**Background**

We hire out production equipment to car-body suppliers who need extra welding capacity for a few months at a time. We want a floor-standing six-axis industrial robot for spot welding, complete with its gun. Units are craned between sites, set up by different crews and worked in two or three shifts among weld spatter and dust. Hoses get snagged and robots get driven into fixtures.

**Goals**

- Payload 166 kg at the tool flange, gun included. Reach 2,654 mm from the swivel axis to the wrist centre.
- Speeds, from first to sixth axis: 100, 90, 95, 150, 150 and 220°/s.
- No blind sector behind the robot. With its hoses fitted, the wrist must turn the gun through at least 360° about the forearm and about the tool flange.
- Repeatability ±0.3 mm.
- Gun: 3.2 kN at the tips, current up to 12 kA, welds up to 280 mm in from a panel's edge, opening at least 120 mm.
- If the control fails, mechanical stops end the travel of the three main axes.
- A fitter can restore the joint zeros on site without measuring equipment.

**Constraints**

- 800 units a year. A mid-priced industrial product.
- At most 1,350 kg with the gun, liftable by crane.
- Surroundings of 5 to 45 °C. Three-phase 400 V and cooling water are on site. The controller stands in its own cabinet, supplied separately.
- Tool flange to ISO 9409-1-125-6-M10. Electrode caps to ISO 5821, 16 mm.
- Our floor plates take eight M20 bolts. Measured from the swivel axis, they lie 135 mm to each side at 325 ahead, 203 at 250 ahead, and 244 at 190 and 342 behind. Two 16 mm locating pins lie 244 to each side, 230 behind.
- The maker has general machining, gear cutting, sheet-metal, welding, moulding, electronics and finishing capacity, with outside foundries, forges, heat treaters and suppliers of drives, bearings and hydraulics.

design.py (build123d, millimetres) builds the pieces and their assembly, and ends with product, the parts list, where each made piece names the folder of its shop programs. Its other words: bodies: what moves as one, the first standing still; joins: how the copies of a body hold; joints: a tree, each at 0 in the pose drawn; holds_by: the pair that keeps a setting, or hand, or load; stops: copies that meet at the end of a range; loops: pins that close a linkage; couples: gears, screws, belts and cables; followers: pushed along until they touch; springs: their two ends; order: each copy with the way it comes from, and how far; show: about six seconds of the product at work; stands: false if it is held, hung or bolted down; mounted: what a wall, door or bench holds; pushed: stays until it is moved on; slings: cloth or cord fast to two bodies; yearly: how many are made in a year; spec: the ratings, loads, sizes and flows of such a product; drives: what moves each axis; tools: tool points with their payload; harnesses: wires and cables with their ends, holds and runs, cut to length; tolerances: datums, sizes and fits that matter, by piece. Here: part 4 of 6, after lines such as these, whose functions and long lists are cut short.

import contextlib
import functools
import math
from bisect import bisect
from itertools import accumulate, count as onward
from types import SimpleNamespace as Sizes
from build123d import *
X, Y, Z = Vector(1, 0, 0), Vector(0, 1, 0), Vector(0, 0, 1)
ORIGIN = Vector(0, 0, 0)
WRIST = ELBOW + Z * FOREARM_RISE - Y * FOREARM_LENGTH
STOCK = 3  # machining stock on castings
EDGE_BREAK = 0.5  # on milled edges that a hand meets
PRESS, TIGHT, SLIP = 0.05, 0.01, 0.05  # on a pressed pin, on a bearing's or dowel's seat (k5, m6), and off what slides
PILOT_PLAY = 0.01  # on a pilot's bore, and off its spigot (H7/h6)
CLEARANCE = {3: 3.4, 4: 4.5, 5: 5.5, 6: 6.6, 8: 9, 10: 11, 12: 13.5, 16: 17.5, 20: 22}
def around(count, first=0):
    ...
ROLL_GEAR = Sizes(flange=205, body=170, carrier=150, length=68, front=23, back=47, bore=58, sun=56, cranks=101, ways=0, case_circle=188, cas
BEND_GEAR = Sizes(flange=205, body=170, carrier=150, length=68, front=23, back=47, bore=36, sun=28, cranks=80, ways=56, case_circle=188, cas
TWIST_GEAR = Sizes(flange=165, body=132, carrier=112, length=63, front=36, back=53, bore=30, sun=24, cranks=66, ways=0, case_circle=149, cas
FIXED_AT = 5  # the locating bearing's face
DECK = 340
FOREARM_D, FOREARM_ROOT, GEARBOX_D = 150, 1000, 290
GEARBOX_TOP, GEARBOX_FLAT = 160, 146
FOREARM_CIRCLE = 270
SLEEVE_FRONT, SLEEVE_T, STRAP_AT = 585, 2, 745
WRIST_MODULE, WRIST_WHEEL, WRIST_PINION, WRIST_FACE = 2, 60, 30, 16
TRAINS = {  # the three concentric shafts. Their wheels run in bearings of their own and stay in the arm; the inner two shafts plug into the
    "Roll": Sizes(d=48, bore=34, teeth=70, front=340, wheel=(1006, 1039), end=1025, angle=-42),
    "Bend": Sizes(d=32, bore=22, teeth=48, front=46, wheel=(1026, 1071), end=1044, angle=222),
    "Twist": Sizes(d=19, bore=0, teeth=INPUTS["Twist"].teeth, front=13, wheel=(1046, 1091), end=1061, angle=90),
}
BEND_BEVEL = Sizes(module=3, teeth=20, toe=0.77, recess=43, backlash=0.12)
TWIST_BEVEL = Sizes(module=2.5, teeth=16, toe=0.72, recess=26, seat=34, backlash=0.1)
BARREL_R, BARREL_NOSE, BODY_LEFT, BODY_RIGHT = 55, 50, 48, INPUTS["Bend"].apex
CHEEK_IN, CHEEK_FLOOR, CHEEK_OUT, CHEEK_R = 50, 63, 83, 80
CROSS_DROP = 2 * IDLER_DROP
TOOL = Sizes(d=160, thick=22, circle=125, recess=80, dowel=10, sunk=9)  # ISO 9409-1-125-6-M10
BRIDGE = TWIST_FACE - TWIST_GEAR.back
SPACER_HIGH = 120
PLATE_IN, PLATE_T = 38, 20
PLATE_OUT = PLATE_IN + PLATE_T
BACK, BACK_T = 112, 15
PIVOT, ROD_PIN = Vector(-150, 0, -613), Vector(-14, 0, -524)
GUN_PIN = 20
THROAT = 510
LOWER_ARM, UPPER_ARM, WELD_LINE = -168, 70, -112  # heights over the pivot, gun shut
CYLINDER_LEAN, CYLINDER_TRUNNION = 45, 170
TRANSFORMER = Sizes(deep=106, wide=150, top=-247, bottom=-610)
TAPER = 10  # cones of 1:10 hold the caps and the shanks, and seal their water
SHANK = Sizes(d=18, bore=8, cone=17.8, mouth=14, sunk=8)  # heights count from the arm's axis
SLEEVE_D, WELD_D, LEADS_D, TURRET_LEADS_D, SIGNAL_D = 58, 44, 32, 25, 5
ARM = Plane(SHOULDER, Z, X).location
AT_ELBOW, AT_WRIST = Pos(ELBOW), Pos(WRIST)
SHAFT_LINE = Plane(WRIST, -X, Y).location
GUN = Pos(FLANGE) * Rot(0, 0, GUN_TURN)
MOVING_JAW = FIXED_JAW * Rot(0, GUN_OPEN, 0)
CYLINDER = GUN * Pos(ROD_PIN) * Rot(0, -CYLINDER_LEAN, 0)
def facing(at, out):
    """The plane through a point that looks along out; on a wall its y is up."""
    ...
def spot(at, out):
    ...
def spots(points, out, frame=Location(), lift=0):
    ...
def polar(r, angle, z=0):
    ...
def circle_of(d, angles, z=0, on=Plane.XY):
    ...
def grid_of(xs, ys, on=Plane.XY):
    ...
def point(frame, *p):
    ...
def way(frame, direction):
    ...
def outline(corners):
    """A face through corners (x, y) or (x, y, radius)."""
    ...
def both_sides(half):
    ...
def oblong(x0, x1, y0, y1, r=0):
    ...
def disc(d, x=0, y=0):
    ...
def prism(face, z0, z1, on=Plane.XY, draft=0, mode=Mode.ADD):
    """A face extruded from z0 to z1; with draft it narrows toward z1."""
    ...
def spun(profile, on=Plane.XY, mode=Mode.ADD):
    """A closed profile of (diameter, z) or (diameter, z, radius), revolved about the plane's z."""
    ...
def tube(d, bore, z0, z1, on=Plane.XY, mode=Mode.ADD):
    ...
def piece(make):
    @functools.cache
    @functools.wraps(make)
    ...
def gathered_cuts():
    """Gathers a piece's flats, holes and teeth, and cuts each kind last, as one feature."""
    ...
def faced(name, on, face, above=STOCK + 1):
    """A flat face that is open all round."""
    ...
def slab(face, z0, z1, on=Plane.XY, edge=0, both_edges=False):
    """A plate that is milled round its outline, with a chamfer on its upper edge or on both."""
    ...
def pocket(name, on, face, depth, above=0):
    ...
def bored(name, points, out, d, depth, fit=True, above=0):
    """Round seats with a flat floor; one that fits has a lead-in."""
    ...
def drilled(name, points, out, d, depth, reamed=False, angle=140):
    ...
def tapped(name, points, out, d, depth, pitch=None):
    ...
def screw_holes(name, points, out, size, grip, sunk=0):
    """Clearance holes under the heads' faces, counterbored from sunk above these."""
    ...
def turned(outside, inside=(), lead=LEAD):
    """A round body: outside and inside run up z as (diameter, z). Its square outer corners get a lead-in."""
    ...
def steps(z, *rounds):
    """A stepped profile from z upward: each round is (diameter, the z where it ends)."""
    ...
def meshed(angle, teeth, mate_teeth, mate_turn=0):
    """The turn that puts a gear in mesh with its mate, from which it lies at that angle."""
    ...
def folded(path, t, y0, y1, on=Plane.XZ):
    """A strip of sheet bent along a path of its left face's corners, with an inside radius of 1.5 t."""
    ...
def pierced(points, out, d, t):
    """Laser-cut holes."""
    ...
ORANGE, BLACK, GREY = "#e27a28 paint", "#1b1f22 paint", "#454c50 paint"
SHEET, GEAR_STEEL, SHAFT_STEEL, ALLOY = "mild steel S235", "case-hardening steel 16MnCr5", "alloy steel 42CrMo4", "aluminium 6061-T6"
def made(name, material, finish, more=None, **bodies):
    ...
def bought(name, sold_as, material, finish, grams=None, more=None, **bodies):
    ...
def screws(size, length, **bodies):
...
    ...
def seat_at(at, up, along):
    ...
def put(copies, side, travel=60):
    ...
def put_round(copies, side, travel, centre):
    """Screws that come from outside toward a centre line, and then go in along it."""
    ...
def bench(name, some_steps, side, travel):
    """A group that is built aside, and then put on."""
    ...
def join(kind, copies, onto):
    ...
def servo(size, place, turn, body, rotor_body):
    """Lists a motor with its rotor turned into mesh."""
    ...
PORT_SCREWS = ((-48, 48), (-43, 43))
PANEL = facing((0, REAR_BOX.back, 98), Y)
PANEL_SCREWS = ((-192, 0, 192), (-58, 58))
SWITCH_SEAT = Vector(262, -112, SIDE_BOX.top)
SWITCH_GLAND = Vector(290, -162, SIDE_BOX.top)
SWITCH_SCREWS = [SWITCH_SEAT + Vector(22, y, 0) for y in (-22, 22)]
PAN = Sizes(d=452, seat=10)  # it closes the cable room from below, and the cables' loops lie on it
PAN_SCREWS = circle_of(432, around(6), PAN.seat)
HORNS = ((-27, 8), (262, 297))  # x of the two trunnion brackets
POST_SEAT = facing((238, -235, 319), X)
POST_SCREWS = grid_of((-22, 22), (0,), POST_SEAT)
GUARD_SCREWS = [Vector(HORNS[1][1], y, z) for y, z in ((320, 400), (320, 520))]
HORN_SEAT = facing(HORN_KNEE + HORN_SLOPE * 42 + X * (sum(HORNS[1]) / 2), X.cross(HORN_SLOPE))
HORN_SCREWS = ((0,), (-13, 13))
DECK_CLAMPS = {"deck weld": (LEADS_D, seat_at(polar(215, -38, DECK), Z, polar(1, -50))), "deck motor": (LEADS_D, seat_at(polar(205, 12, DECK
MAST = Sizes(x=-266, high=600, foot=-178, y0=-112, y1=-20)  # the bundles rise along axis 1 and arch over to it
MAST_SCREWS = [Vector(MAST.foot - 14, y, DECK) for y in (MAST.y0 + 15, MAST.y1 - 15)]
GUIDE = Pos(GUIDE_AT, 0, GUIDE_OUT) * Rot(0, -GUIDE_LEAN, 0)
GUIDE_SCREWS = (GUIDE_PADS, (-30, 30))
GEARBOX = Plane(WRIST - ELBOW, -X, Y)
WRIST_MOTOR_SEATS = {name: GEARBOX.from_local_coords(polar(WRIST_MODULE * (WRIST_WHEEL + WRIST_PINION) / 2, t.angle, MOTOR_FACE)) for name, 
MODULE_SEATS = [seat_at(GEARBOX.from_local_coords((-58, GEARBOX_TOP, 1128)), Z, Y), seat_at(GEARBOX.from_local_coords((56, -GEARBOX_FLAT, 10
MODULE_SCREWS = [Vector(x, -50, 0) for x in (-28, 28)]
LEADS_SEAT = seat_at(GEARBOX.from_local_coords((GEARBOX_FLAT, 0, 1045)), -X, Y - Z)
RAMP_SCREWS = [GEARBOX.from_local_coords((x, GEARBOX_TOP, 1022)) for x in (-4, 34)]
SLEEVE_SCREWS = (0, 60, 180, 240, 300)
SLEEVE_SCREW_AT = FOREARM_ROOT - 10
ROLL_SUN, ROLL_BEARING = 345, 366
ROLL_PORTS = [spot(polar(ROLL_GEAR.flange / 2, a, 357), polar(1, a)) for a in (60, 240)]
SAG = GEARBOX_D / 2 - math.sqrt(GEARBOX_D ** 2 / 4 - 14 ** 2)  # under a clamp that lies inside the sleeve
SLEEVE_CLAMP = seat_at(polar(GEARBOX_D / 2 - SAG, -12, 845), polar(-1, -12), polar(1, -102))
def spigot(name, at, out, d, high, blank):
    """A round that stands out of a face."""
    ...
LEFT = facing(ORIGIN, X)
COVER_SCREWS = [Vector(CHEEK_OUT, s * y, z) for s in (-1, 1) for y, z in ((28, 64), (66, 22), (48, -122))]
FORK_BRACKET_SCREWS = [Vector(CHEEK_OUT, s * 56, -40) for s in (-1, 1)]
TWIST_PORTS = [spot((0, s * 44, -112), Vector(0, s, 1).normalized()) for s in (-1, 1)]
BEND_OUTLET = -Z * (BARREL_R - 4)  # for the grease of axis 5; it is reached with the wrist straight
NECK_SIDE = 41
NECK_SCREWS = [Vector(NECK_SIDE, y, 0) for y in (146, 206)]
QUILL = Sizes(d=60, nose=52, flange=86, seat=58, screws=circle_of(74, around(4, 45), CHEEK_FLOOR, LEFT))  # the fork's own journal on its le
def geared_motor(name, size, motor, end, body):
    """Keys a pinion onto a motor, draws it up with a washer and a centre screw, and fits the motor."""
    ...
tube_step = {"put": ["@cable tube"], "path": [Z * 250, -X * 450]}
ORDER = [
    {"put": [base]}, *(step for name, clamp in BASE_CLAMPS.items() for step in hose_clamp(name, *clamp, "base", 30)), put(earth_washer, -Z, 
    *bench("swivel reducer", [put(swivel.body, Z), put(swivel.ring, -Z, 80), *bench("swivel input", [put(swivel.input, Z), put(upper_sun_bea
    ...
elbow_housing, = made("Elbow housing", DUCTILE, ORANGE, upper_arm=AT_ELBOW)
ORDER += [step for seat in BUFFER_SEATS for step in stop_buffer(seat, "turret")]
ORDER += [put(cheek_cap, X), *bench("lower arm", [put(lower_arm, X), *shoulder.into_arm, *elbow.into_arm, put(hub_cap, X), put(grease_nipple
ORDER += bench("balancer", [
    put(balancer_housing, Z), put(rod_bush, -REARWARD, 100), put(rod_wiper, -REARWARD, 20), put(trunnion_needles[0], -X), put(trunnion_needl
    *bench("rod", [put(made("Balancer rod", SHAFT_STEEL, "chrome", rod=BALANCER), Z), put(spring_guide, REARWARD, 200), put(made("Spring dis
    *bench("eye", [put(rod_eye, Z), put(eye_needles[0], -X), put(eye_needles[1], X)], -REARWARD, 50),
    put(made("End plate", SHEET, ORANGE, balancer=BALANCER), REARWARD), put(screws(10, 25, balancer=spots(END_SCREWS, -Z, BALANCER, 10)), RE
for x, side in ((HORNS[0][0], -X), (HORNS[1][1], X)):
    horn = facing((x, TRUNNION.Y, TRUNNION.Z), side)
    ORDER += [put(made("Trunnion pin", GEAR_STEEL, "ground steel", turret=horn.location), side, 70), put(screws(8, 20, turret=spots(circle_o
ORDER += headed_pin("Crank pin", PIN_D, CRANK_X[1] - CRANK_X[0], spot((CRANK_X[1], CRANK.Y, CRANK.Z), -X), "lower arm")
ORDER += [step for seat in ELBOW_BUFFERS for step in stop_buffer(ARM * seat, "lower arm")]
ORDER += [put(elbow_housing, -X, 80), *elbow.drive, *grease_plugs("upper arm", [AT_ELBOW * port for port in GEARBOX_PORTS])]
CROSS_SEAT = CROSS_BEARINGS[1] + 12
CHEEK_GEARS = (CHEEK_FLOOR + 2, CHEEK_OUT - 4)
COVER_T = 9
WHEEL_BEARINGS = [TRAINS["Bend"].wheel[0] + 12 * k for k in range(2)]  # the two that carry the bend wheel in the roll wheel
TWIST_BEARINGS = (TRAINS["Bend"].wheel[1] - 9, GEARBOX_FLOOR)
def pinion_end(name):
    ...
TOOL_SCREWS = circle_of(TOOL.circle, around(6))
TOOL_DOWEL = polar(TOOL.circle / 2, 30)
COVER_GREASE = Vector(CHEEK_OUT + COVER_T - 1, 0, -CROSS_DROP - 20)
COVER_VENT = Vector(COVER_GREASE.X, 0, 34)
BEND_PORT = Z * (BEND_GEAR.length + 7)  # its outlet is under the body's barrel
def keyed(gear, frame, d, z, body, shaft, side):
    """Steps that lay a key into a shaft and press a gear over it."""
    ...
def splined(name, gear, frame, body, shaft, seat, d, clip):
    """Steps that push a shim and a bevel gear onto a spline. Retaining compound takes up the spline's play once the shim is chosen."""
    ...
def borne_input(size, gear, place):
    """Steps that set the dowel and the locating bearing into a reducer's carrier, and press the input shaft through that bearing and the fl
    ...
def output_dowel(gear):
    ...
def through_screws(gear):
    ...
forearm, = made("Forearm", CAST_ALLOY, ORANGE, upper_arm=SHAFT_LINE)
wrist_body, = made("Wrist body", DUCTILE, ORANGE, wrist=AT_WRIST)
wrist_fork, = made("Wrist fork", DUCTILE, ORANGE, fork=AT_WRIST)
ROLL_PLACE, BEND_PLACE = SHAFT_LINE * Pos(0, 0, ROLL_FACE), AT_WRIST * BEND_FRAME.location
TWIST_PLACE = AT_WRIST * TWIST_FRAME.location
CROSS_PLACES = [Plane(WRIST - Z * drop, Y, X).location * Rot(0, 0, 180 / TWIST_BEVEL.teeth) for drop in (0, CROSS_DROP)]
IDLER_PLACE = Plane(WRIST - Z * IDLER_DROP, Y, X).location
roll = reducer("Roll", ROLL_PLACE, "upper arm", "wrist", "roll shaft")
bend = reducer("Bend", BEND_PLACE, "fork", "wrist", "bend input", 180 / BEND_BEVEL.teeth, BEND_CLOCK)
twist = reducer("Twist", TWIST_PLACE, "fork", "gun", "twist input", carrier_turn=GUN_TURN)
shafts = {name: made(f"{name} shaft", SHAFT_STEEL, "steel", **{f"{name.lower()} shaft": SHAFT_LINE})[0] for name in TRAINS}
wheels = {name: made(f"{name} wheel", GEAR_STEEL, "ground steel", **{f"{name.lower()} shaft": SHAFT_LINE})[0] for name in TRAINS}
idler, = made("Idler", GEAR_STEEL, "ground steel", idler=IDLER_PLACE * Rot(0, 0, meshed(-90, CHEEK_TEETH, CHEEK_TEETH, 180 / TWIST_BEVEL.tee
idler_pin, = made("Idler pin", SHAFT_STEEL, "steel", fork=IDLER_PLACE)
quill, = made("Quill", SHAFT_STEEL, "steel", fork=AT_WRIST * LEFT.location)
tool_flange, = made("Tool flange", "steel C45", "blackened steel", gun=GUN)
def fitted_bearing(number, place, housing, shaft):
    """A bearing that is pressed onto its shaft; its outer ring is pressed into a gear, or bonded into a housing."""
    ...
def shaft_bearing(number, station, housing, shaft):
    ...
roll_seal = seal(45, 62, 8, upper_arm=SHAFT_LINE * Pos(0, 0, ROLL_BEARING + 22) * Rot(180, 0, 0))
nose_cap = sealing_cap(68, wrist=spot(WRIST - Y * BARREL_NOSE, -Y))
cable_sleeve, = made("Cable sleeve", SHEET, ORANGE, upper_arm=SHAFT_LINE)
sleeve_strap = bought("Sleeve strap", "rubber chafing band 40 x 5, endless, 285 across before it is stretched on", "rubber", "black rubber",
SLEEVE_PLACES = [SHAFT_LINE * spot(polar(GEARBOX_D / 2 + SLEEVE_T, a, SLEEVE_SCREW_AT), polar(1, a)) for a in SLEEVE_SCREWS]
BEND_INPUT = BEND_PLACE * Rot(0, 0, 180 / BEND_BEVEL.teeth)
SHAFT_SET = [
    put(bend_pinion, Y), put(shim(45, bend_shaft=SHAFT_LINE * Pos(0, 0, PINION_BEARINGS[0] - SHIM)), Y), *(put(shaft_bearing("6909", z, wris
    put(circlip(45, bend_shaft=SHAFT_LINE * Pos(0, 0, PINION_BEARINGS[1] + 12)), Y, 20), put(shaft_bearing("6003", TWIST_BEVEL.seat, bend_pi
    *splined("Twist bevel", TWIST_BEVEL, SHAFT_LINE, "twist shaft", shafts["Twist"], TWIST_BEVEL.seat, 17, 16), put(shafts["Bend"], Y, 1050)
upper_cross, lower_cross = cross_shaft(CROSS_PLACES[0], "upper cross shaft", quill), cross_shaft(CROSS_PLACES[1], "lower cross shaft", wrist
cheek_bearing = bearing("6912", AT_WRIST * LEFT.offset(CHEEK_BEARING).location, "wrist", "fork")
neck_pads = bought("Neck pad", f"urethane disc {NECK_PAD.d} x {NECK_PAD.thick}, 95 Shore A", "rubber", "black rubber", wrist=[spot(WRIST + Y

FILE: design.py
WRIST_STEPS = [
    put(wrist_body, Z), put(neck_pads[0], Z), put(neck_pads[1], -Z), *grease_plugs("wrist", [AT_WRIST * spot(BEND_OUTLET, -Z)]), put(cheek_bearing, X),
    *bench("roll reducer", [put(roll.body, Y), put(output_dowel(roll), -Y), put(roll.ring, Y, 30)], Y, 30), through_screws(roll),
    *bench("shaft set", SHAFT_SET, -Y, 1170), put(nose_cap, -Y), put(wrist_fork, -Y, 200),
    *bench("bend reducer", [*borne_input("Bend", bend, BEND_PLACE), put(bend.ring, X, 50),
                            *splined("Bend bevel wheel", BEND_BEVEL, BEND_INPUT * Pos(0, 0, BODY_RIGHT), "bend input", bend.input, FIXED_AT - BODY_RIGHT, 20, 19)], -X, 60), through_screws(bend),
    put(made("Reducer cover", ALLOY, ORANGE, fork=BEND_PLACE), -X), put(screws(8, 45, fork=spots(circle_of(BEND_GEAR.case_circle, BEND_GEAR.case_at, BEND_GEAR.back + 9), Z, BEND_PLACE)), -X),
    *bench("quill", [put(quill, X), *bench("upper cross shaft", upper_cross.shaft, -X, 60), upper_cross.bearing, *upper_cross.gear], X, 80), put(screws(6, 12, fork=spots(QUILL.screws, X, AT_WRIST)), X, 40),
    *bench("lower cross shaft", [*lower_cross.shaft, lower_cross.bearing], X, 80), put(bore_circlip(47, fork=CROSS_PLACES[1] * Pos(0, 0, CROSS_SEAT)), X, 30), *lower_cross.gear,
    put(idler_pin, X), *bench("idler", [put(idler, X), put(fitted_bearing("6202", IDLER_PLACE * Pos(0, 0, CHEEK_GEARS[0]), idler, idler_pin), -X)], X, 30), put(circlip(15, fork=IDLER_PLACE * Pos(0, 0, CHEEK_GEARS[0] + 11)), X, 15),
    put(made("Gear cover", ALLOY, ORANGE, fork=AT_WRIST), X), put(screws(6, 14, fork=spots(COVER_SCREWS, X, AT_WRIST, 4)), X, 25), put(grease_nipples(fork=spots([COVER_GREASE], X, AT_WRIST)), X, 20),
    *bench("twist reducer", [*borne_input("Twist", twist, TWIST_PLACE), put(circlip(15, twist_input=TWIST_PLACE * Pos(0, 0, FIXED_AT - CIRCLIPS[15][1])), -Z, 15), put(twist.ring, Z, 40),
                             *splined("Twist bevel", TWIST_BEVEL, spot(WRIST - Z * CROSS_DROP, -Z), "twist input", twist.input, TWIST_BEVEL.seat, 17, 16)], -Z, 50),
    put(screws(8, 30, fork=spots(circle_of(TWIST_GEAR.case_circle, TWIST_GEAR.case_at, TWIST_GEAR.front), -Z, TWIST_PLACE)), -Z),
    put(tool_flange, -Z, 30), put(screws(TWIST_GEAR.screw, 25, gun=spots(circle_of(TWIST_GEAR.circle, TWIST_GEAR.at, TOOL.sunk), -Z, GUN)), -Z),
    *grease_plugs("fork", [BEND_PLACE * Pos(BEND_PORT), AT_WRIST * spot(COVER_VENT, X)]),
    *({"put": step["put"], "path": [step["from"] * step["travel"], Y * port.position.Y * 2, -Z * BRIDGE]} for port in TWIST_PORTS for step in grease_plugs("fork", [AT_WRIST * port]))]
join("press", idler_pin, wrist_fork)
floating_bearing = bearing("6909", SHAFT_LINE * Pos(0, 0, ROLL_BEARING), "upper arm", "roll shaft")
join("press", floating_bearing[1], shafts["Roll"])
# Each wheel gets its bearings on the bench. As it is pressed into the next wheel, a split ring in the gap under its teeth pushes on the outer rings.
WHEEL_SET = [
    put(wheels["Bend"], Y), *[put(shaft_bearing("6908", z, wheels["Roll"], wheels["Bend"]), -Y) for z in WHEEL_BEARINGS][::-1],
    *bench("twist wheel", [put(wheels["Twist"], Y), put(shaft_bearing("6905", TWIST_BEARINGS[0], wheels["Bend"], wheels["Twist"]), -Y), put(shaft_bearing("6905", TWIST_BEARINGS[1], elbow_housing, wheels["Twist"]), Y)], Y, 60)]
ORDER += [
    *bench("forearm", [
        put(forearm, Z), *grease_plugs("upper arm", [SHAFT_LINE * port for port in ROLL_PORTS]), put(roll_seal, -Y), put(floating_bearing, -Y),
        *bench("roll shaft", [
            put(shafts["Roll"], Y), put(shaft_bearing("6909", FOREARM_ROOT - 6, forearm, shafts["Roll"]), Y), *keyed(wheels["Roll"], SHAFT_LINE, 45, TRAINS["Roll"].wheel[0] + 1, "roll shaft", shafts["Roll"], Y),
            *bench("wheel set", WHEEL_SET, Y, 60)], Y, 700),
        put(roll.input, -Y, 40), put(circlip(40, roll_shaft=SHAFT_LINE * Pos(0, 0, ROLL_SUN - CIRCLIPS[40][1])), -Y, 15)], -Y, 120),
    put(screws(10, 35, upper_arm=spots(circle_of(FOREARM_CIRCLE, around(12, 15), FOREARM_ROOT - 20), -Z, SHAFT_LINE)), -Y),
    put(cable_sleeve, -Y, 680), *(put(screws(6, 12, upper_arm=place), way(place, Z), 20) for place in SLEEVE_PLACES), put(sleeve_strap, -Y, 200),
    *bench("wrist", WRIST_STEPS, -Y, 780), *put_round(screws(8, 40, upper_arm=spots(circle_of(ROLL_GEAR.case_circle, ROLL_GEAR.case_at, ROLL_GEAR.front), -Z, ROLL_PLACE)), -Y, 45, WRIST)]
INWARD = way(SHAFT_LINE * SLEEVE_CLAMP, Z)
ORDER += [{"group": "sleeve clamp", "steps": hose_clamp("sleeve", LEADS_D, SHAFT_LINE * SLEEVE_CLAMP, "upper arm", 30)}, {"put": ["@sleeve clamp"], "path": [INWARD * 14, -Y * 330, -INWARD * 150]},
          put(lock_nuts(upper_arm=spots(clamp_holes(LEADS_D, SLEEVE_CLAMP), way(SLEEVE_CLAMP, -Z), SHAFT_LINE, SLEEVE_T + SAG)), -INWARD, 30)]
wrist_motors = {}
for name, sockets in zip(TRAINS, (0, 0, 90)):
    angle = TRAINS[name].angle
    seat = AT_ELBOW * Plane(WRIST_MOTOR_SEATS[name], X, -Y).location * Rot(0, 0, sockets)
    wrist_motors[name] = servo("Wrist", seat, 180 - meshed(angle, WRIST_PINION, WRIST_WHEEL) - sockets, "upper arm", f"{name.lower()} rotor")
    ORDER += geared_motor(name, "Wrist", wrist_motors[name], pinion_end(name), f"{name.lower()} rotor")


# ======== Base panel, encoder board and covers
PANEL_T, COVER_SHEET, BRACKET_T = 4, 2, 6
BIG_SOCKETS = {  # place along the panel, and the distance of the screws
    "power": Sizes(x=33, span=103, sold_as="heavy-duty bulkhead housing size 16B with screen clamps and crimp modules, 12 poles of 40 A, 24 of 16 A and leading earth, 500 V"),
    "signal": Sizes(x=-25, span=83, sold_as="heavy-duty bulkhead housing size 10B with crimp insert, 42 poles and earth, 10 A, 250 V"),
}
ROUND_SOCKETS = {"weld": (40, 88, -12), "gun power": (20, 132, 24), "gun signal": (20, 132, -24), "water in": (16, 163, 20), "water out": (16, 163, -20)}  # thread, x, y
SOCKET_NAMES = {40: "M40 panel socket, 2 poles of 150 A and leading earth, bonded to its shell", 20: "M23 panel socket, M20 thread, with a 6-pole or 9-pole insert, earth and screen on its shell", 16: "bulkhead push-in union for 10 mm hose"}
BOARD = Sizes(wide=104, high=80, t=1.6, x=-114, stand=12, holes=((-47, 47), (-35, 35)))
BOARD_PLACE = PANEL.location * Pos(BOARD.x, 0, -BOARD.stand) * Rot(0, 180, 0)
ENCODER_PINS = ["+5V", "GND", "VBAT", "GND", "SD{}_P", "SD{}_N", "SCREEN"]
LINK_PINS = ["+5V", "+5V", "GND", "GND", *(net.format(axis) for axis in range(1, 7) for net in ENCODER_PINS[4:6])]
BOARD_POSTS = [point(PANEL.location * Pos(BOARD.x, 0, 0), p) for p in grid_of(*BOARD.holes)]


def socket_screws(socket):
    return grid_of((-16, 16), (-socket.span / 2, socket.span / 2))


@piece
def make_panel():
    with BuildPart() as panel:
        prism(oblong(-203, 203, -67, 69, 8), 0, PANEL_T)
        pierced(grid_of(*PANEL_SCREWS), -Z, CLEARANCE[6], PANEL_T)
        pierced([p + X * BOARD.x for p in grid_of(*BOARD.holes)], -Z, CLEARANCE[3], PANEL_T)
        for d, x, y in ROUND_SOCKETS.values():
            pierced([Vector(x, y)], -Z, d + 0.5, PANEL_T)
        for s in BIG_SOCKETS.values():
            prism(oblong(s.x - 17.5, s.x + 17.5, 9 - s.span / 2, s.span / 2 - 9, 2), 0, PANEL_T, mode=Mode.SUBTRACT)
        tapped("socket screws", [p + Vector(s.x, 0, PANEL_T) for s in BIG_SOCKETS.values() for p in socket_screws(s)], Z, 4, PANEL_T + 3)
    return panel.part


@functools.cache
def make_multipole_socket(name):
    end = BIG_SOCKETS[name].span / 2
    with BuildPart() as socket:
        prism(oblong(-21.5, 21.5, -end - 5, end + 5, 4), 0, 4)
        prism(oblong(-21, 21, 5.5 - end, end - 5.5, 5), 4, 28)
        prism(oblong(-18, 18, 8.5 - end, end - 8.5, 3), 16, 28, mode=Mode.SUBTRACT)
        prism(oblong(-17, 17, 9.5 - end, end - 9.5, 2), -12, 0)
        pierced(socket_screws(BIG_SOCKETS[name]), -Z, CLEARANCE[4], 4)
    return socket.part


@functools.cache
def make_round_socket(d):
    with BuildPart() as socket:
        turned(steps(-14, (d, 0), (d + 3, 24)), steps(-14, (0, 10), (d - 3, 24)) if d > 16 else steps(-14, (7, 24)))
        prism(hexagon(d + 6) - disc(d), 0, 5)
    return socket.part


@functools.cache
def make_socket_nut(d):
    with BuildPart() as nut:
        prism(hexagon(d + 5) - disc(d), 0, 5)
    return nut.part


@piece
def make_encoder_board():
    with BuildPart() as board:
        prism(oblong(-BOARD.wide / 2, BOARD.wide / 2, -BOARD.high / 2, BOARD.high / 2), 0, BOARD.t)
        pierced(grid_of(*BOARD.holes), -Z, 3.2, BOARD.t)
        pierced([(23.3, 21), (-23.3, 33)], -Z, 2.6, BOARD.t)  # pegs of the cell holder
    return board.part


@functools.cache
def make_standoff():
    with BuildPart() as post:
        prism(hexagon(5.5) - disc(3), 0, BOARD.stand)
    return post.part


@piece
def make_port_cover():
    with BuildPart() as cover:
        prism(oblong(-55, 55, -50, 50, 6), 0, COVER_SHEET)
        pierced(grid_of(*PORT_SCREWS), -Z, CLEARANCE[6], COVER_SHEET)
    return cover.part


@piece
def make_cable_pan():
    with BuildPart() as pan:
        prism(disc(PAN.d), PAN.seat - COVER_SHEET, PAN.seat)
        pierced(PAN_SCREWS, Z, CLEARANCE[6], COVER_SHEET)
    return pan.part


SWITCH_HOLES = [Vector(BRACKET_T - 22, y, 68) for y in (-12, 12)]  # the cam passes 10 over the switch, at half its range


@piece
def make_switch_bracket():
    with BuildPart() as bracket:
        folded([(BRACKET_T - 22, 90), (BRACKET_T - 22, BRACKET_T), (48, BRACKET_T)], BRACKET_T, -40, 40)
        pierced([p - SWITCH_SEAT for p in SWITCH_SCREWS], -Z, CLEARANCE[8], BRACKET_T)
        tapped("switch screws", SWITCH_HOLES, X, 5, BRACKET_T + 2)
    return bracket.part


@functools.cache
def make_zone_switch():
    x = SWITCH_HOLES[0].X
    with BuildPart() as switch:
        prism(oblong(x, x + 25, -20, 20, 3), 52, 104)
        pierced(SWITCH_HOLES, -X, CLEARANCE[5], 25)
    return switch.part


@functools.cache
def make_gland():
    with BuildPart() as gland:
        spun([(4, -6), (10, -6), (10, 0), (13, 0), (13, 16, 3), (4, 16)])
        prism(hexagon(14) - disc(8), 0, 4)
    return gland.part


gland, = bought("Gland", "small cable gland, thread M10x1, for 4 mm cable", "brass", "nickel", 12, FITTING_THREAD, base=Pos(SWITCH_GLAND))
ORDER += [put(gland, Z, 20)]
PANEL_STEPS = [put(made("Panel", SHEET, BLACK, base=PANEL.location), Y)]
SOCKETS = {}
for name, socket in BIG_SOCKETS.items():
    place = PANEL.location * Pos(socket.x, 0, PANEL_T)
    SOCKETS[name], = bought(f"{name.title()} socket", socket.sold_as, "aluminium", "grey paint", round(2.3 * socket.span), base=place)
    PANEL_STEPS += [put(SOCKETS[name], Y), put(screws(4, 8, base=spots(socket_screws(socket), Z, place, 4)), Y, 40)]
for name, (d, x, y) in ROUND_SOCKETS.items():
    SOCKETS[name], = bought(f"Socket M{d}", SOCKET_NAMES[d], "brass", "nickel", 4 * d, {"threads": threads([ORIGIN], -Z, d, 14, 1.5, male=True)}, base=PANEL.location * Pos(x, y, PANEL_T))
    PANEL_STEPS += [put(SOCKETS[name], Y), put(bought(f"Socket nut M{d}", f"lock nut M{d}x1.5", "brass", "nickel", more={"threads": threads([ORIGIN], Z, d, 5, 1.5)}, base=PANEL.location * Pos(x, y, -5)), -Y, 20)]
encoder_board, = made("Encoder board", "FR4", "green", base=BOARD_PLACE)
PANEL_STEPS += [put(bought("Standoff", "hexagon standoff M3 x 12, female", "brass", "nickel", more={"threads": threads([ORIGIN], Z, 3, BOARD.stand)}, base=spots(BOARD_POSTS, -Y)), -Y),
                put(screws(3, 8, base=spots(BOARD_POSTS, Y, lift=PANEL_T)), Y, 20), put(encoder_board, -Y), put(screws(3, 8, base=spots(BOARD_POSTS, -Y, lift=BOARD.stand + BOARD.t)), -Y, 20)]
zone_switch, = bought("Zone switch", "inductive proximity switch, block type, 24 V, 20 mm range", "PBT", "dark grey plastic", 110, base=Pos(SWITCH_SEAT))
ORDER += [put(made("Switch bracket", SHEET, GREY, base=Pos(SWITCH_SEAT)), X), put(screws(8, 16, base=spots(SWITCH_SCREWS, Z, lift=BRACKET_T)), Z, 20), put(zone_switch, X), put(screws(5, 30, base=spots(SWITCH_HOLES, X, Pos(SWITCH_SEAT), 25)), X, 40)]

# ======== Dress pack: brackets and clamps from the turret to the wrist
POST_CLAMP = seat_at((POST_SEAT.origin.X + BRACKET_T, -335, 495), X, Z)
GUARD_GAP = 20
GUARD_X = HORNS[1][1] + GUARD_GAP
GUARD_CLAMPS = {"guard low": seat_at((GUARD_X + BRACKET_T, 165, 395), X, Y), "guard high": seat_at((GUARD_X + BRACKET_T, 205, 650), X, -Y)}
GUIDE_CLAMPS = {name: seat_at((x, y, BRACKET_T), Z, X) for name, x, y in (("weld low", -150, 24), ("weld middle", 5, 24), ("weld high", 150, 24), ("motor low", -228, -76), ("motor high", 150, -76))}
RAMP_KNEE, RAMP_SLOPE = 24, 28
RAMP_DOWN = Vector(-math.cos(math.radians(RAMP_SLOPE)), -math.sin(math.radians(RAMP_SLOPE)))
RAMP_TOP = Vector(-RAMP_KNEE, GEARBOX_TOP + BRACKET_T)
RAMP_CLAMPS = {name: seat_at(RAMP_TOP + RAMP_DOWN * 48 + Z * station, RAMP_DOWN.cross(Z), -RAMP_DOWN) * Rot(0, 0, skew) for name, station, skew in (("weld ramp", 866, 6), ("motor ramp", 966, 0))}
WINDOW = Sizes(angles=(8, 78), stations=(805, 900))
ROLL_OUT, ROLL_IN = 107, 79
ROLL_CLAMP = seat_at((ROLL_IN + BRACKET_T, 520, 0), X, (0, -1, 1))
FORK_SEAT = seat_at((CHEEK_OUT + COVER_T + BRACKET_T, 0, 0), X, -Z)  # the clamp stands on axis 5, so that the loop behind it keeps its span as the wrist bends
CLAMP_BLOCK = Sizes(long=86, wide=38, high=40.5)
MAST_CLAMPS = {name: (bore, seat_at((MAST.x, y, MAST.high), X, Z)) for name, y, bore in (("mast turret", 42, TURRET_LEADS_D), ("mast motor", -26, LEADS_D), ("mast weld", -98, LEADS_D))}
TRAY_END = 380
TRAY_CLAMP = seat_at((22, TRAY_END - 28, BRACKET_T), Z, Y)
SPARE_CLAMP = seat_at((28, TRAY_END - BRACKET_T, -46), -Y, X)  # for the user's lines
TOOL_SOCKET = seat_at((-GEARBOX_D / 2 - SLEEVE_T, 0, 640), -X, Z)
TOOL_SOCKET_SCREWS = [Y * 42, Y * 58]
MODULE = Sizes(wide=86, long=150, high=46, lid_screws=[Vector(0, y, 46) for y in (-20, 50)])


@piece
def make_hose_post():
    x = POST_SEAT.origin.X
    with BuildPart() as post:
        prism(outline([(-198, 287, 6), (-198, 341, 6), (-288, 341, 24), (-288, 522, 6), (-384, 522, 6), (-384, 440, 20), (-325, 287, 20)]), x, x + BRACKET_T, LEFT)  # the hose passes clear over its foot
        pierced(POST_SCREWS, -X, CLEARANCE[8], BRACKET_T)
        tapped("clamp screws", clamp_holes(SLEEVE_D, POST_CLAMP), X, 6, BRACKET_T + 2)
    return post.part


@piece
def make_cable_guard():
    with BuildPart() as guard:
        prism(outline([(120, 345, 10), (400, 345, 110), (400, 700, 165), (178, 700, 10), (178, 600, 20), (200, 560, 40), (200, 450, 30), (120, 445, 10)]), GUARD_X, GUARD_X + BRACKET_T, LEFT)
        pierced([p + X * GUARD_GAP for p in GUARD_SCREWS], -X, CLEARANCE[8], BRACKET_T)
        tapped("clamp screws", [p for seat in GUARD_CLAMPS.values() for p in clamp_holes(SLEEVE_D, seat)], X, 6, BRACKET_T + 2)
    return guard.part


@piece
def make_horn_plate():
    with BuildPart() as plate:
        prism(oblong(-17, 17, -24, 24, 3), 0, COVER_SHEET)
        pierced(grid_of(*HORN_SCREWS), -Z, CLEARANCE[6], COVER_SHEET)
    return plate.part


@functools.cache
def make_spacer_sleeve():
    with BuildPart() as sleeve:
        turned(steps(0, (20, GUARD_GAP)), steps(0, (8.4, GUARD_GAP)))
    return sleeve.part


@piece
def make_hose_guide():
    with BuildPart() as guide:
        folded([(-126, BRACKET_T), (88, BRACKET_T), (88, -30)], BRACKET_T, -180, 256, Plane.YZ)
        prism(oblong(-300, -180, -24, 120, 10), -40, BRACKET_T, mode=Mode.SUBTRACT)
        pierced(grid_of(*GUIDE_SCREWS), -Z, CLEARANCE[8], BRACKET_T)
        tapped("clamp screws", [p for seat in GUIDE_CLAMPS.values() for p in clamp_holes(SLEEVE_D, seat)], Z, 6, BRACKET_T + 2)
    return guide.part


@piece
def make_hose_ramp():
    with BuildPart() as ramp:
        folded([RAMP_TOP + RAMP_DOWN * 92, RAMP_TOP, (46, RAMP_TOP.Y)], BRACKET_T, -1044, -816, Plane.XY)
        prism(oblong(6, 70, 800, 985, 12), -200, -100, Plane.XZ, mode=Mode.SUBTRACT)
        pierced([GEARBOX.to_local_coords(p) for p in RAMP_SCREWS], -Y, CLEARANCE[8], BRACKET_T)
        tapped("clamp screws", [p for seat in RAMP_CLAMPS.values() for p in clamp_holes(SLEEVE_D, seat)], RAMP_DOWN.cross(Z), 6, BRACKET_T + 2)
    return ramp.part


@piece
def make_cable_sleeve():
    d, (a0, a1), (z0, z1) = GEARBOX_D + 2 * SLEEVE_T, WINDOW.angles, WINDOW.stations
    with BuildPart() as sleeve:
        tube(d, GEARBOX_D, SLEEVE_FRONT, FOREARM_ROOT - 1)
        prism(outline([(0, 0), *(tuple(polar(d, a))[:2] for a in (a0, a1))]), z0, z1, mode=Mode.SUBTRACT)
        for a in SLEEVE_SCREWS:
            pierced([polar(d / 2, a, SLEEVE_SCREW_AT)], polar(1, a), 7, SLEEVE_T)
        drilled("clamp screws", clamp_holes(LEADS_D, SLEEVE_CLAMP * Pos(0, 0, -SLEEVE_T - SAG)), way(SLEEVE_CLAMP, -Z), CLEARANCE[6], SLEEVE_T + 1)
        drilled("socket screws", [point(TOOL_SOCKET, p) for p in TOOL_SOCKET_SCREWS], -X, CLEARANCE[6], SLEEVE_T + 1)
    return sleeve.part


@functools.cache
def make_sleeve_strap():
    d = GEARBOX_D + 2 * SLEEVE_T
    with BuildPart() as strap:
        spun([(d, -20), (d + 10, -20, 3), (d + 10, 20, 3), (d, 20)])
    return strap.part


@piece
def make_roll_bracket():
    t = BRACKET_T
    with BuildPart() as bracket:
        folded([(NECK_SIDE, 134), (NECK_SIDE, 230), (ROLL_OUT, 264), (ROLL_OUT, 400), (ROLL_IN, 450), (ROLL_IN, 565)], t, -44, 44, Plane.XY)
        for s in (-1, 1):
            prism(outline([(130, s * 14), (160, s * 22), (206, s * 44), (130, s * 44)]), 0, 60, LEFT, mode=Mode.SUBTRACT)
        pierced(NECK_SCREWS, -X, CLEARANCE[8], t)
        tapped("clamp screws", clamp_holes(WELD_D, ROLL_CLAMP), X, 6, t + 2)
    return bracket.part


@piece
def make_clamp_plate():
    x = CHEEK_OUT + COVER_T
    with BuildPart() as plate:
        prism(outline(both_sides([(68, -56, 10), (68, -24, 20), (44, 21, 12)])), x, x + BRACKET_T, LEFT)
        pierced([p + X * COVER_T for p in FORK_BRACKET_SCREWS], -X, CLEARANCE[6], BRACKET_T)
        tapped("clamp screws", clamp_holes(WELD_D, FORK_SEAT), X, 6, BRACKET_T + 2)
    return plate.part


@piece
def make_clamp_block():
    b = CLAMP_BLOCK
    with BuildPart() as block:
        slab(oblong(-b.long / 2, b.long / 2, -b.wide / 2, b.wide / 2, 10), 0, b.high)
        screw_holes("clamp screws", clamp_holes(WELD_D, Pos(0, 0, b.high)), Z, 6, b.high)
    return block.part


@piece
def make_cable_mast():
    m, t = MAST, BRACKET_T
    holes = [p for clamp in MAST_CLAMPS.values() for p in clamp_holes(*clamp)]
    y0, y1 = min(p.Y for p in holes) - 11, max(p.Y for p in holes) + 11
    with BuildPart() as mast:
        folded([(m.x, m.high + 16), (m.x, DECK + t), (m.foot, DECK + t)], t, y0, y1)
        for stem, edge in ((m.y0, y0 - 1), (m.y1, y1 + 1)):
            prism(outline([(stem, DECK), (stem, m.high - 80, 30), (edge, m.high - 20), (edge, DECK)]), m.x - t, m.foot, LEFT, mode=Mode.SUBTRACT)
        pierced(MAST_SCREWS, -Z, CLEARANCE[8], t)
        tapped("clamp screws", holes, X, 6, t + 2)
    return mast.part


@piece
def make_module_tray():
    t = BRACKET_T
    with BuildPart() as tray:
        folded([(-72, t), (TRAY_END, t), (TRAY_END, -85)], t, -50, 50, Plane.YZ)
        prism(oblong(-15, 15, 100, TRAY_END - 55, 12), 0, t, mode=Mode.SUBTRACT)
        pierced(MODULE_SCREWS, -Z, CLEARANCE[6], t)
        tapped("clamp screws", clamp_holes(SIGNAL_D, TRAY_CLAMP), Z, 6, t + 2)
        tapped("spare clamp screws", clamp_holes(TURRET_LEADS_D, SPARE_CLAMP), -Y, 6, t + 2)
    return tray.part


@functools.cache
def make_tool_socket():
    with BuildPart() as socket:
        prism(oblong(-11, 11, -30, 66, 4), 0, 4)
        prism(oblong(-9, 9, -28, 28, 3), 4, 20)
        spun([(0, -112), *steps(-112, (34, -92), (44, -70), (38, -50), (46, -25), (40, 22), (26, 32)), (0, 32)], facing(Z * 34, Y))
        pierced(TOOL_SOCKET_SCREWS, -Z, CLEARANCE[6], 4)
    return socket.part


@functools.cache
def make_signal_module():
    m = MODULE
    with BuildPart() as module:
        prism(oblong(-m.wide / 2, m.wide / 2, -m.long / 2, m.long / 2, 6), 0, m.high)
        pierced(MODULE_SCREWS, -Z, CLEARANCE[6], m.high)
        pierced([p + Z * m.high for p in MODULE_SCREWS], Z, 13, m.high - 17.5)
        pierced(m.lid_screws, Z, 4, 8)
        for x in (-22, 22):
            tube(14, 0, 0, 10, facing((x, m.long / 2, 22), Y))
    return module.part


@piece
def make_module_cover():
    m, t = MODULE, COVER_SHEET
    x, y, top = m.wide / 2 + 6, m.long / 2, m.high + t
    with BuildPart() as cover:
        folded([(-x, 2), (-x, top), (x, top), (x, 2)], t, -y, y + 6)
        folded([(-y - 6, 2), (-y - 6, top), (0, top)], t, 6 - x, x - 6, Plane.YZ)
        pierced(m.lid_screws, -Z, CLEARANCE[4], t)
    return cover.part


for name, (bore, seat) in DECK_CLAMPS.items():
    ORDER[ORDER.index(tube_step) + 1:0] = hose_clamp(name, bore, seat, "turret", 30)
ORDER += [*bench("cable mast", [put(made("Cable mast", SHEET, BLACK, turret=Location()), Z), *(step for name, clamp in MAST_CLAMPS.items() for step in hose_clamp(name, *clamp, "turret"))], Z, 30),
          put(screws(8, 20, turret=spots(MAST_SCREWS, Z, lift=BRACKET_T)), Z, 30),
          put(made("Hose post", SHEET, BLACK, turret=Location()), X), put(screws(8, 16, turret=spots(POST_SCREWS, X, lift=BRACKET_T)), X, 25), *hose_clamp("post", SLEEVE_D, POST_CLAMP, "turret"),
          put(bought("Spacer sleeve", "spacer sleeve 8.4 x 20 x 20, steel", "steel", "zinc steel", turret=spots(GUARD_SCREWS, X)), X), put(made("Cable guard", SHEET, BLACK, turret=Location()), X),
          put(screws(8, 35, turret=spots(GUARD_SCREWS, X, lift=GUARD_GAP + BRACKET_T)), X, 45),
          put(made("Horn plate", SHEET, BLACK, turret=HORN_SEAT.location), HORN_SEAT.z_dir, 20), put(screws(6, 10, turret=spots(grid_of(*HORN_SCREWS), Z, HORN_SEAT.location, COVER_SHEET)), HORN_SEAT.z_dir, 20),
          put(made("Hose guide", SHEET, BLACK, lower_arm=ARM * GUIDE), X), put(screws(8, 16, lower_arm=spots(grid_of(*GUIDE_SCREWS), Z, ARM * GUIDE, BRACKET_T)), way(ARM * GUIDE, Z), 25),
          put(made("Hose ramp", SHEET, ORANGE, upper_arm=SHAFT_LINE), Z), put(screws(8, 16, upper_arm=spots(RAMP_SCREWS, Z, AT_ELBOW, BRACKET_T)), Z, 25),
          put(made("Roll bracket", SHEET, GREY, wrist=AT_WRIST), X), put(screws(8, 16, wrist=spots(NECK_SCREWS, X, AT_WRIST, BRACKET_T)), X, 25),
          put(made("Clamp plate", SHEET, BLACK, fork=AT_WRIST), X), put(screws(6, 25, fork=spots(FORK_BRACKET_SCREWS, X, AT_WRIST, COVER_T + BRACKET_T)), X, 35),
          put(made("Clamp block", ALLOY, BLACK, fork=AT_WRIST * FORK_SEAT), X), *hose_clamp("fork", WELD_D, AT_WRIST * FORK_SEAT * Pos(0, 0, CLAMP_BLOCK.high), "fork", 65)]
for clamps, bore, frame, body in ((GUARD_CLAMPS, SLEEVE_D, Location(), "turret"), (GUIDE_CLAMPS, SLEEVE_D, ARM * GUIDE, "lower arm"), (RAMP_CLAMPS, SLEEVE_D, SHAFT_LINE, "upper arm"), ({"roll": ROLL_CLAMP}, WELD_D, AT_WRIST, "wrist")):
    ORDER += [step for name, seat in clamps.items() for step in hose_clamp(name, bore, frame * seat, body)]
ORDER += hose_clamp("leads", LEADS_D, AT_ELBOW * LEADS_SEAT, "upper arm", 30)
modules = []
tool_socket, = bought("Tool socket", "capped circular socket for the tool's spare signals, 4 poles, on a foot", "aluminium", BLACK, 380, upper_arm=SHAFT_LINE * TOOL_SOCKET)
ORDER += [put(tool_socket, X), put(screws(6, 14, upper_arm=spots(TOOL_SOCKET_SCREWS, Z, SHAFT_LINE * TOOL_SOCKET, 4)), X),
          {"put": lock_nuts(upper_arm=spots(TOOL_SOCKET_SCREWS, -Z, SHAFT_LINE * TOOL_SOCKET, SLEEVE_T + 0.1)), "path": [-X * 30, Z * 65, -Y * 125, Z * 150]},
          put(made("Module tray", SHEET, ORANGE, upper_arm=AT_ELBOW * MODULE_SEATS[0]), Z), *hose_clamp("tray", SIGNAL_D, AT_ELBOW * MODULE_SEATS[0] * TRAY_CLAMP, "upper arm"),
          *hose_clamp("spare", TURRET_LEADS_D, AT_ELBOW * MODULE_SEATS[0] * SPARE_CLAMP, "upper arm")]

for seat, lift in zip(MODULE_SEATS, (BRACKET_T, 0)):
    place, up = AT_ELBOW * seat * Pos(0, 0, lift), way(seat, Z)
    modules += bought("Signal module", "field I/O module for the tool's signals, 24 V, IP67, two M12 sockets", "PA6-GF30", "black plastic", 420, {"threads": threads(MODULE.lid_screws, -Z, 4, 8)}, upper_arm=place)
    ORDER += [put(modules[-1], up), put(screws(6, 30 if lift else 25, upper_arm=spots(MODULE_SCREWS, Z, place, 17)), up), put(made("Module cover", SHEET, ORANGE, upper_arm=place), up), put(screws(4, 8, upper_arm=spots(MODULE.lid_screws, Z, place, COVER_SHEET)), up, 20)]


# ======== Servo gun
SIDE_VIEW = Plane.XZ
SPACER_TOP, SPACER_SOLE = 24, 24
SPACER_RIB = Sizes(inner=58, toe=-146)  # a gusset ahead of each leg
SPACER_SCREWS = [Vector(x, s * (PLATE_IN + PLATE_T / 2), -SPACER_HIGH) for x in (-110, 94) for s in (-1, 1)]
BACK_SCREWS = [Vector(BACK, s * (PLATE_IN + PLATE_T / 2), z) for z in (-175, -310, -445, -580) for s in (-1, 1)]
TRANSFORMER_SCREWS = [Vector(BACK + BACK_T, y, z) for y in (-22, 22) for z in (-290, -450)]
HOLDER_SCREWS, HOLDER_DOWELS = ([Vector(x, 0, -118) for x in xs] for xs in ((-35, 65), (-75, 105)))
HOLDER_DOWEL = 16  # the dowels carry the weld force's moment on a base of 180, with 5.5 kN at most on each
GUARD_PLATE_SCREWS = [PIVOT + Vector(x, 0, z) for x, z in ((-22, 26), (50, 26), (-12, -36), (50, -36))]
CLAMP_FRONT, CLAMP_BACK, CLAMP_CAP = -200, -120, 32
ARM_D, ARM_BACK, ARM_BORE = 40, -85, 11
ARM_TIPS = {UPPER_ARM: 34, LOWER_ARM: 28}  # the arm with the long shank is the stiffer, so that the weld force moves both tips alike along the throat
SHANK_AT = THROAT + ARM_BACK  # from the arm's back
GUN_ARM_LENGTH = SHANK_AT + 16
RISER = Sizes(d=6, bore=4.5, foot=1, pitch=0.5, thread=4, mitre=30)  # it is screwed into the water tube's ball head, and its slanted mouth can't shut on the cap
TUBE_HEAD, ARM_PLUG = 10.6, 6
CAP_SCREWS = grid_of((CLAMP_FRONT + 16, CLAMP_BACK - 16), (-28, 28))
INSULATION = 2
JAW_HALF, FORK_HALF = PLATE_IN - INSULATION, 24
BUSH_LONG = JAW_HALF - FORK_HALF
LEVER_PIN = point(MOVING_JAW.inverse() * CYLINDER, Z * CYLINDER_TRUNNION)  # the trunnions lie on the rod's axis
GUN_STROKE = math.floor(10 * ((PIVOT + LEVER_PIN - ROD_PIN).length - CYLINDER_TRUNNION)) / 10
LEVER_SEAT, LEVER_DOWEL = (70, 140), 12  # the fork's near cheek comes off, to let the trunnions in
LEVER_SCREWS, LEVER_DOWELS = ([Vector(x + 16 * s * side, -FORK_HALF, z) for x, z, s in ((-8, 86, 1), (-17, 124, -1))] for side in (-1, 1))
SLEEVE_FLANGE, WASHER_T = 2, 2
SPACER_DOWELS = [Vector(66, s * (PLATE_IN + PLATE_T / 2), -SPACER_HIGH) for s in (-1, 1)]
# Every face that passes the weld current is silver plated, and conical washers keep its screws tight as it warms and cools
SHUNT_T, BAR_T, BAR_HALF, PAD = 10, 10, 32, TRANSFORMER.bottom - 6
CONICAL_WASHER = Sizes(d=18, bore=8.4, thick=2)  # DIN 6796
SHUNT_SCREWS = [Vector(70, s * BAR_HALF / 2, -30) for s in (-1, 1)]
PAD_SCREWS = [[Vector(x, s * BAR_HALF / 2, PAD) for s in (-1, 1)] for x in (150, 220)]
BAR_SCREWS = [Vector(x, 0, -140) for x in (150, 175)]
TRANSFORMER_FRONT = BACK + BACK_T + TRANSFORMER.deep
MANIFOLD = Pos(TRANSFORMER_FRONT, 0, -578)
MANIFOLD_SCREWS = [Vector(0, y, 0) for y in (-52, 52)]
GALLERIES = (-25, 25)
WATER_PORTS, RING_SEAT = [Vector(0, GALLERIES[0], z) for z in (10, -10)], 1.5  # into and out of the transformer; a cord of 2 is squeezed by a quarter
PRIMARY = Vector(150, -105, -200)
CYLINDER_SOCKETS = [Vector(x, 0, 440) for x in (-104, -64)]


def side_y(points, y):
    return [Vector(p.X, y, p.Z) for p in points]


@functools.cache
def spacer_skin():
    top, floor, sole = 5 + STOCK, SPACER_SOLE - SPACER_HIGH, -SPACER_HIGH - STOCK
    with BuildPart() as skin:
        prism(outline([(120, top), (120, -SPACER_TOP), (-52, -SPACER_TOP, 12), (-58, floor, 30), (120, floor), (120, sole), (-160, sole), (-160, floor), (-97, floor, 4), (-97, -10), (-84, top)]), -75, 75, SIDE_VIEW)
        for s in (-1, 1):
            prism(outline([(SPACER_RIB.toe, floor), (-84, floor), (-84, top), (-110, -28, 50)]), s * SPACER_RIB.inner, s * 75, SIDE_VIEW)
        prism(outline([(-158, -74, 44), (112, -74, 46), (112, 74, 46), (-158, 74, 44)]), sole, top, mode=Mode.INTERSECT)
        prism(oblong(0, 130, -80, 80) - disc(150), -SPACER_TOP - 1, top, mode=Mode.SUBTRACT)
        prism(oblong(-46, 46, floor, -SPACER_TOP, 12), -130, 0, LEFT, mode=Mode.SUBTRACT)  # way for the hoses
    return skin.part


SPACER_CLAMP = seat_at((-140, 0, SPACER_SOLE - SPACER_HIGH), Z, -X)


@piece
def make_gun_spacer():
    with BuildPart() as spacer:
        add(spacer_skin())
        faced("spigot face", facing(Z * 5, Z), oblong(-100, 78, -78, 78))
        spigot("spigot, ISO 9409-1", Z * 5, Z, TOOL.recess - 2 * PILOT_PLAY, 5, 250)
        drilled("tool screws", TOOL_SCREWS, Z, CLEARANCE[10], SPACER_TOP + 1)
        drilled("dowel", [TOOL_DOWEL], Z, TOOL.dowel, 10, reamed=True)
        faced("sole", facing(-Z * SPACER_HIGH, -Z), oblong(-160, 114, -78, 78))
        drilled("ways for the key", [p - Z * SPACER_HIGH for p in TOOL_SCREWS], -Z, 18, SPACER_SOLE + 9)
        drilled("frame screws", SPACER_SCREWS, -Z, CLEARANCE[10], SPACER_SOLE + 1)
        drilled("frame dowels", SPACER_DOWELS, -Z, TOOL.dowel, SPACER_SOLE + 1, reamed=True)
        tapped("clamp screws", [p - Z * SPACER_SOLE for p in clamp_holes(WELD_D, SPACER_CLAMP)], -Z, 6, SPACER_SOLE + 2)
    return spacer.part


@piece
def make_side_plate():
    x, z, half = PIVOT.X, PIVOT.Z, PLATE_T / 2
    with BuildPart() as plate, gathered_cuts():
        slab(outline([(-125, -SPACER_HIGH), (BACK, -SPACER_HIGH), (BACK, -612), (x + 110, -650, 20), (x + 62, -660, 14), (x + 62, z - 76, 16), (x + 127, z - 100, 10), (x + 127, z - 142, 12), (x - 97, z - 142, 12), (x - 97, z - 94, 12), (x - 44, z - 62, 30), (x - 44, z + 44, 30), (-56, z + 44, 14), (-40, -494, 26), (66, -494, 24), (66, -235, 24), (-88, -235, 14), (-125, -160, 20)]), -half, half, SIDE_VIEW, EDGE_BREAK, both_edges=True)
        drilled("pins", side_y([PIVOT, ROD_PIN], -half), -Y, GUN_PIN, PLATE_T + 2, reamed=True)
        drilled("holder dowels", side_y([PIVOT + p for p in HOLDER_DOWELS], -half), -Y, HOLDER_DOWEL + 2 * INSULATION, PLATE_T + 2, reamed=True)
        drilled("holder screws", side_y([PIVOT + p for p in HOLDER_SCREWS], -half), -Y, 14, PLATE_T + 0.5)
        drilled("spacer dowel", side_y(SPACER_DOWELS[:1], 0), Z, TOOL.dowel, 18, reamed=True)
        tapped("guard and clamp screws", side_y(GUARD_PLATE_SCREWS + clamp_holes(WELD_D, FRAME_CLAMP), -half), -Y, 6, PLATE_T + 2)
        tapped("spacer screws", side_y(SPACER_SCREWS[::2], 0), Z, 10, 25)
        tapped("back plate screws", side_y(BACK_SCREWS[::2], 0), X, 8, 21)
    return plate.part


FRAME_CLAMP = seat_at((-55, PLATE_OUT, -180), Y, X)


@piece
def make_back_plate():
    with BuildPart() as plate:
        slab(oblong(-75, 75, TRANSFORMER.bottom + 4, -SPACER_HIGH - 8, 8), BACK, BACK + BACK_T, LEFT, EDGE_BREAK, both_edges=True)
        screw_holes("frame screws", [p + X * 6.5 for p in BACK_SCREWS], X, 8, 6.5, BACK_T - 6.5)
        screw_holes("transformer screws", TRANSFORMER_SCREWS, X, 10, BACK_T)
    return plate.part


@piece
def make_pivot_guard():
    with BuildPart() as guard:
        prism(outline([(-236, -558, 5), (-84, -558, 5), (-84, -668, 5), (-252, -662, 5)]), -PANEL_T / 2, PANEL_T / 2, SIDE_VIEW)
        prism(Pos(PIVOT.X, PIVOT.Z) * oblong(-26, 20, -22, 18, 4), -PANEL_T / 2, PANEL_T / 2, SIDE_VIEW, mode=Mode.SUBTRACT)  # window over the pin
        pierced(side_y(GUARD_PLATE_SCREWS, -PANEL_T / 2), -Y, CLEARANCE[6], PANEL_T)
    return guard.part


def arm_clamp(height, out):
    bored("arm seat", [Vector(CLAMP_FRONT, 0, height)], -X, ARM_D, CLAMP_BACK - CLAMP_FRONT + 1, fit=False)
    tapped("cap screws", [p + Z * height - out for p in CAP_SCREWS], out, 8, 19)


def moving_holder_outline():
    x, z, top = LEVER_PIN.X, LEVER_PIN.Z, UPPER_ARM - 1
    return outline([(CLAMP_FRONT, top), (CLAMP_BACK, top), (CLAMP_BACK, 42, 11), (-32, 42, 16), (x - 29, z + 25, 23), (x + 20, z + 25, 23), (42, 20, 24), (86, 0, 6), (86, -30), (-45, -30, 60), (CLAMP_BACK, -10, 60), (CLAMP_FRONT, 24, 6)])


@piece
def make_moving_holder():
    with BuildPart() as holder:
        slab(moving_holder_outline(), -JAW_HALF, JAW_HALF, SIDE_VIEW)
        pocket("cheek seat", SIDE_VIEW.offset(JAW_HALF), oblong(-78, 46, LEVER_SEAT[0], 245, 11), BUSH_LONG)
        pocket("fork", SIDE_VIEW.offset(FORK_HALF), oblong(-78, 26, LEVER_SEAT[1], 245, 11), 2 * FORK_HALF)
        bored("pivot bushes", [-Y * JAW_HALF], -Y, 26, 2 * JAW_HALF + 0.5)
        bored("trunnion bush", side_y([LEVER_PIN], FORK_HALF), -Y, 26, BUSH_LONG + 0.5)
        drilled("cheek dowels", LEVER_DOWELS, -Y, LEVER_DOWEL, 18, reamed=True)
        tapped("cheek screws", LEVER_SCREWS, -Y, 10, 21)
        arm_clamp(UPPER_ARM, Z)
        tapped("shunt screws", SHUNT_SCREWS, -Z, 8, 20)
    return holder.part


@piece
def make_lever_cheek():
    with BuildPart() as cheek:
        slab((moving_holder_outline() & oblong(-78, 46, LEVER_SEAT[0] + 0.5, 245)).face(), FORK_HALF, JAW_HALF, SIDE_VIEW)
        bored("trunnion bush", side_y([LEVER_PIN], -FORK_HALF), Y, 26, BUSH_LONG + 0.5)
        drilled("dowels", LEVER_DOWELS, Y, LEVER_DOWEL, BUSH_LONG + 1, reamed=True)
        screw_holes("screws", LEVER_SCREWS, Y, 10, BUSH_LONG)
    return cheek.part


def fixed_holder_outline():
    low = LOWER_ARM + 1
    return outline([(CLAMP_FRONT, low), (CLAMP_BACK, low), (CLAMP_BACK, -140, 11), (190, -140, 4), (190, -112), (140, -112, 16), (62, -76, 16), (-60, -70, 60), (CLAMP_BACK, -84, 60), (CLAMP_FRONT, -118, 6)])


@piece
def make_fixed_holder():
    with BuildPart() as holder:
        slab(fixed_holder_outline(), -JAW_HALF, JAW_HALF, SIDE_VIEW)
        for out in (-Y, Y):
            tapped("frame screws", side_y(HOLDER_SCREWS, out.Y * JAW_HALF), out, 10, 23)
        drilled("dowels", side_y(HOLDER_DOWELS, -JAW_HALF), -Y, HOLDER_DOWEL, 2 * JAW_HALF + 2, reamed=True)
        arm_clamp(LOWER_ARM, -Z)
        tapped("conductor screws", BAR_SCREWS, -Z, 8, 20)
    return holder.part


@piece
def make_insulating_plate():
    with BuildPart() as plate:
        slab(outline([(-100, -144, 4), (130, -144, 4), (130, -100, 4), (62, -72, 4), (-55, -65, 4), (-100, -91, 4)]), -INSULATION / 2, INSULATION / 2, SIDE_VIEW)
        for name, holes, d in (("dowels", HOLDER_DOWELS, HOLDER_DOWEL + 0.5), ("screws", HOLDER_SCREWS, 10.5)):
            drilled(name, side_y(holes, -INSULATION / 2), -Y, d, INSULATION + 0.5)
    return plate.part


@piece
def make_dowel_sleeve():
    with BuildPart() as sleeve:
        turned(steps(0, (HOLDER_DOWEL + 2 * INSULATION + PRESS, PLATE_T)), steps(0, (HOLDER_DOWEL + PRESS, PLATE_T)))  # the bore closes to size as the sleeve is pressed in
    return sleeve.part


@functools.cache
def make_screw_sleeve():
    with BuildPart() as sleeve:
        turned(steps(0.5 - PLATE_T, (13.8, 0), (22, SLEEVE_FLANGE)), steps(0.5 - PLATE_T, (10.5, SLEEVE_FLANGE)), 0.3)
    return sleeve.part


@functools.cache
def make_washer():
    with BuildPart() as washer:
        tube(20, 10.5, 0, WASHER_T)
    return washer.part


@piece
def make_clamp_cap():
    with BuildPart() as cap:
        slab(oblong(CLAMP_FRONT, CLAMP_BACK, -JAW_HALF, JAW_HALF, 4), 1, CLAMP_CAP)
        bored("arm seat", [X * CLAMP_FRONT], -X, ARM_D, CLAMP_BACK - CLAMP_FRONT + 1, fit=False)
        screw_holes("screws", [p + Z * CLAMP_CAP for p in CAP_SCREWS], Z, 8, CLAMP_CAP - 1)
    return cap.part


ARM_PORT = Vector(ARM_D / 2 - 3, 0, 17)


def shank_side(height):
    """The way from an arm's axis to the work."""
    return Y * math.copysign(1, WELD_LINE - height)


def shank_cone(z):
    return SHANK.cone - (SHANK.mouth - z) / TAPER
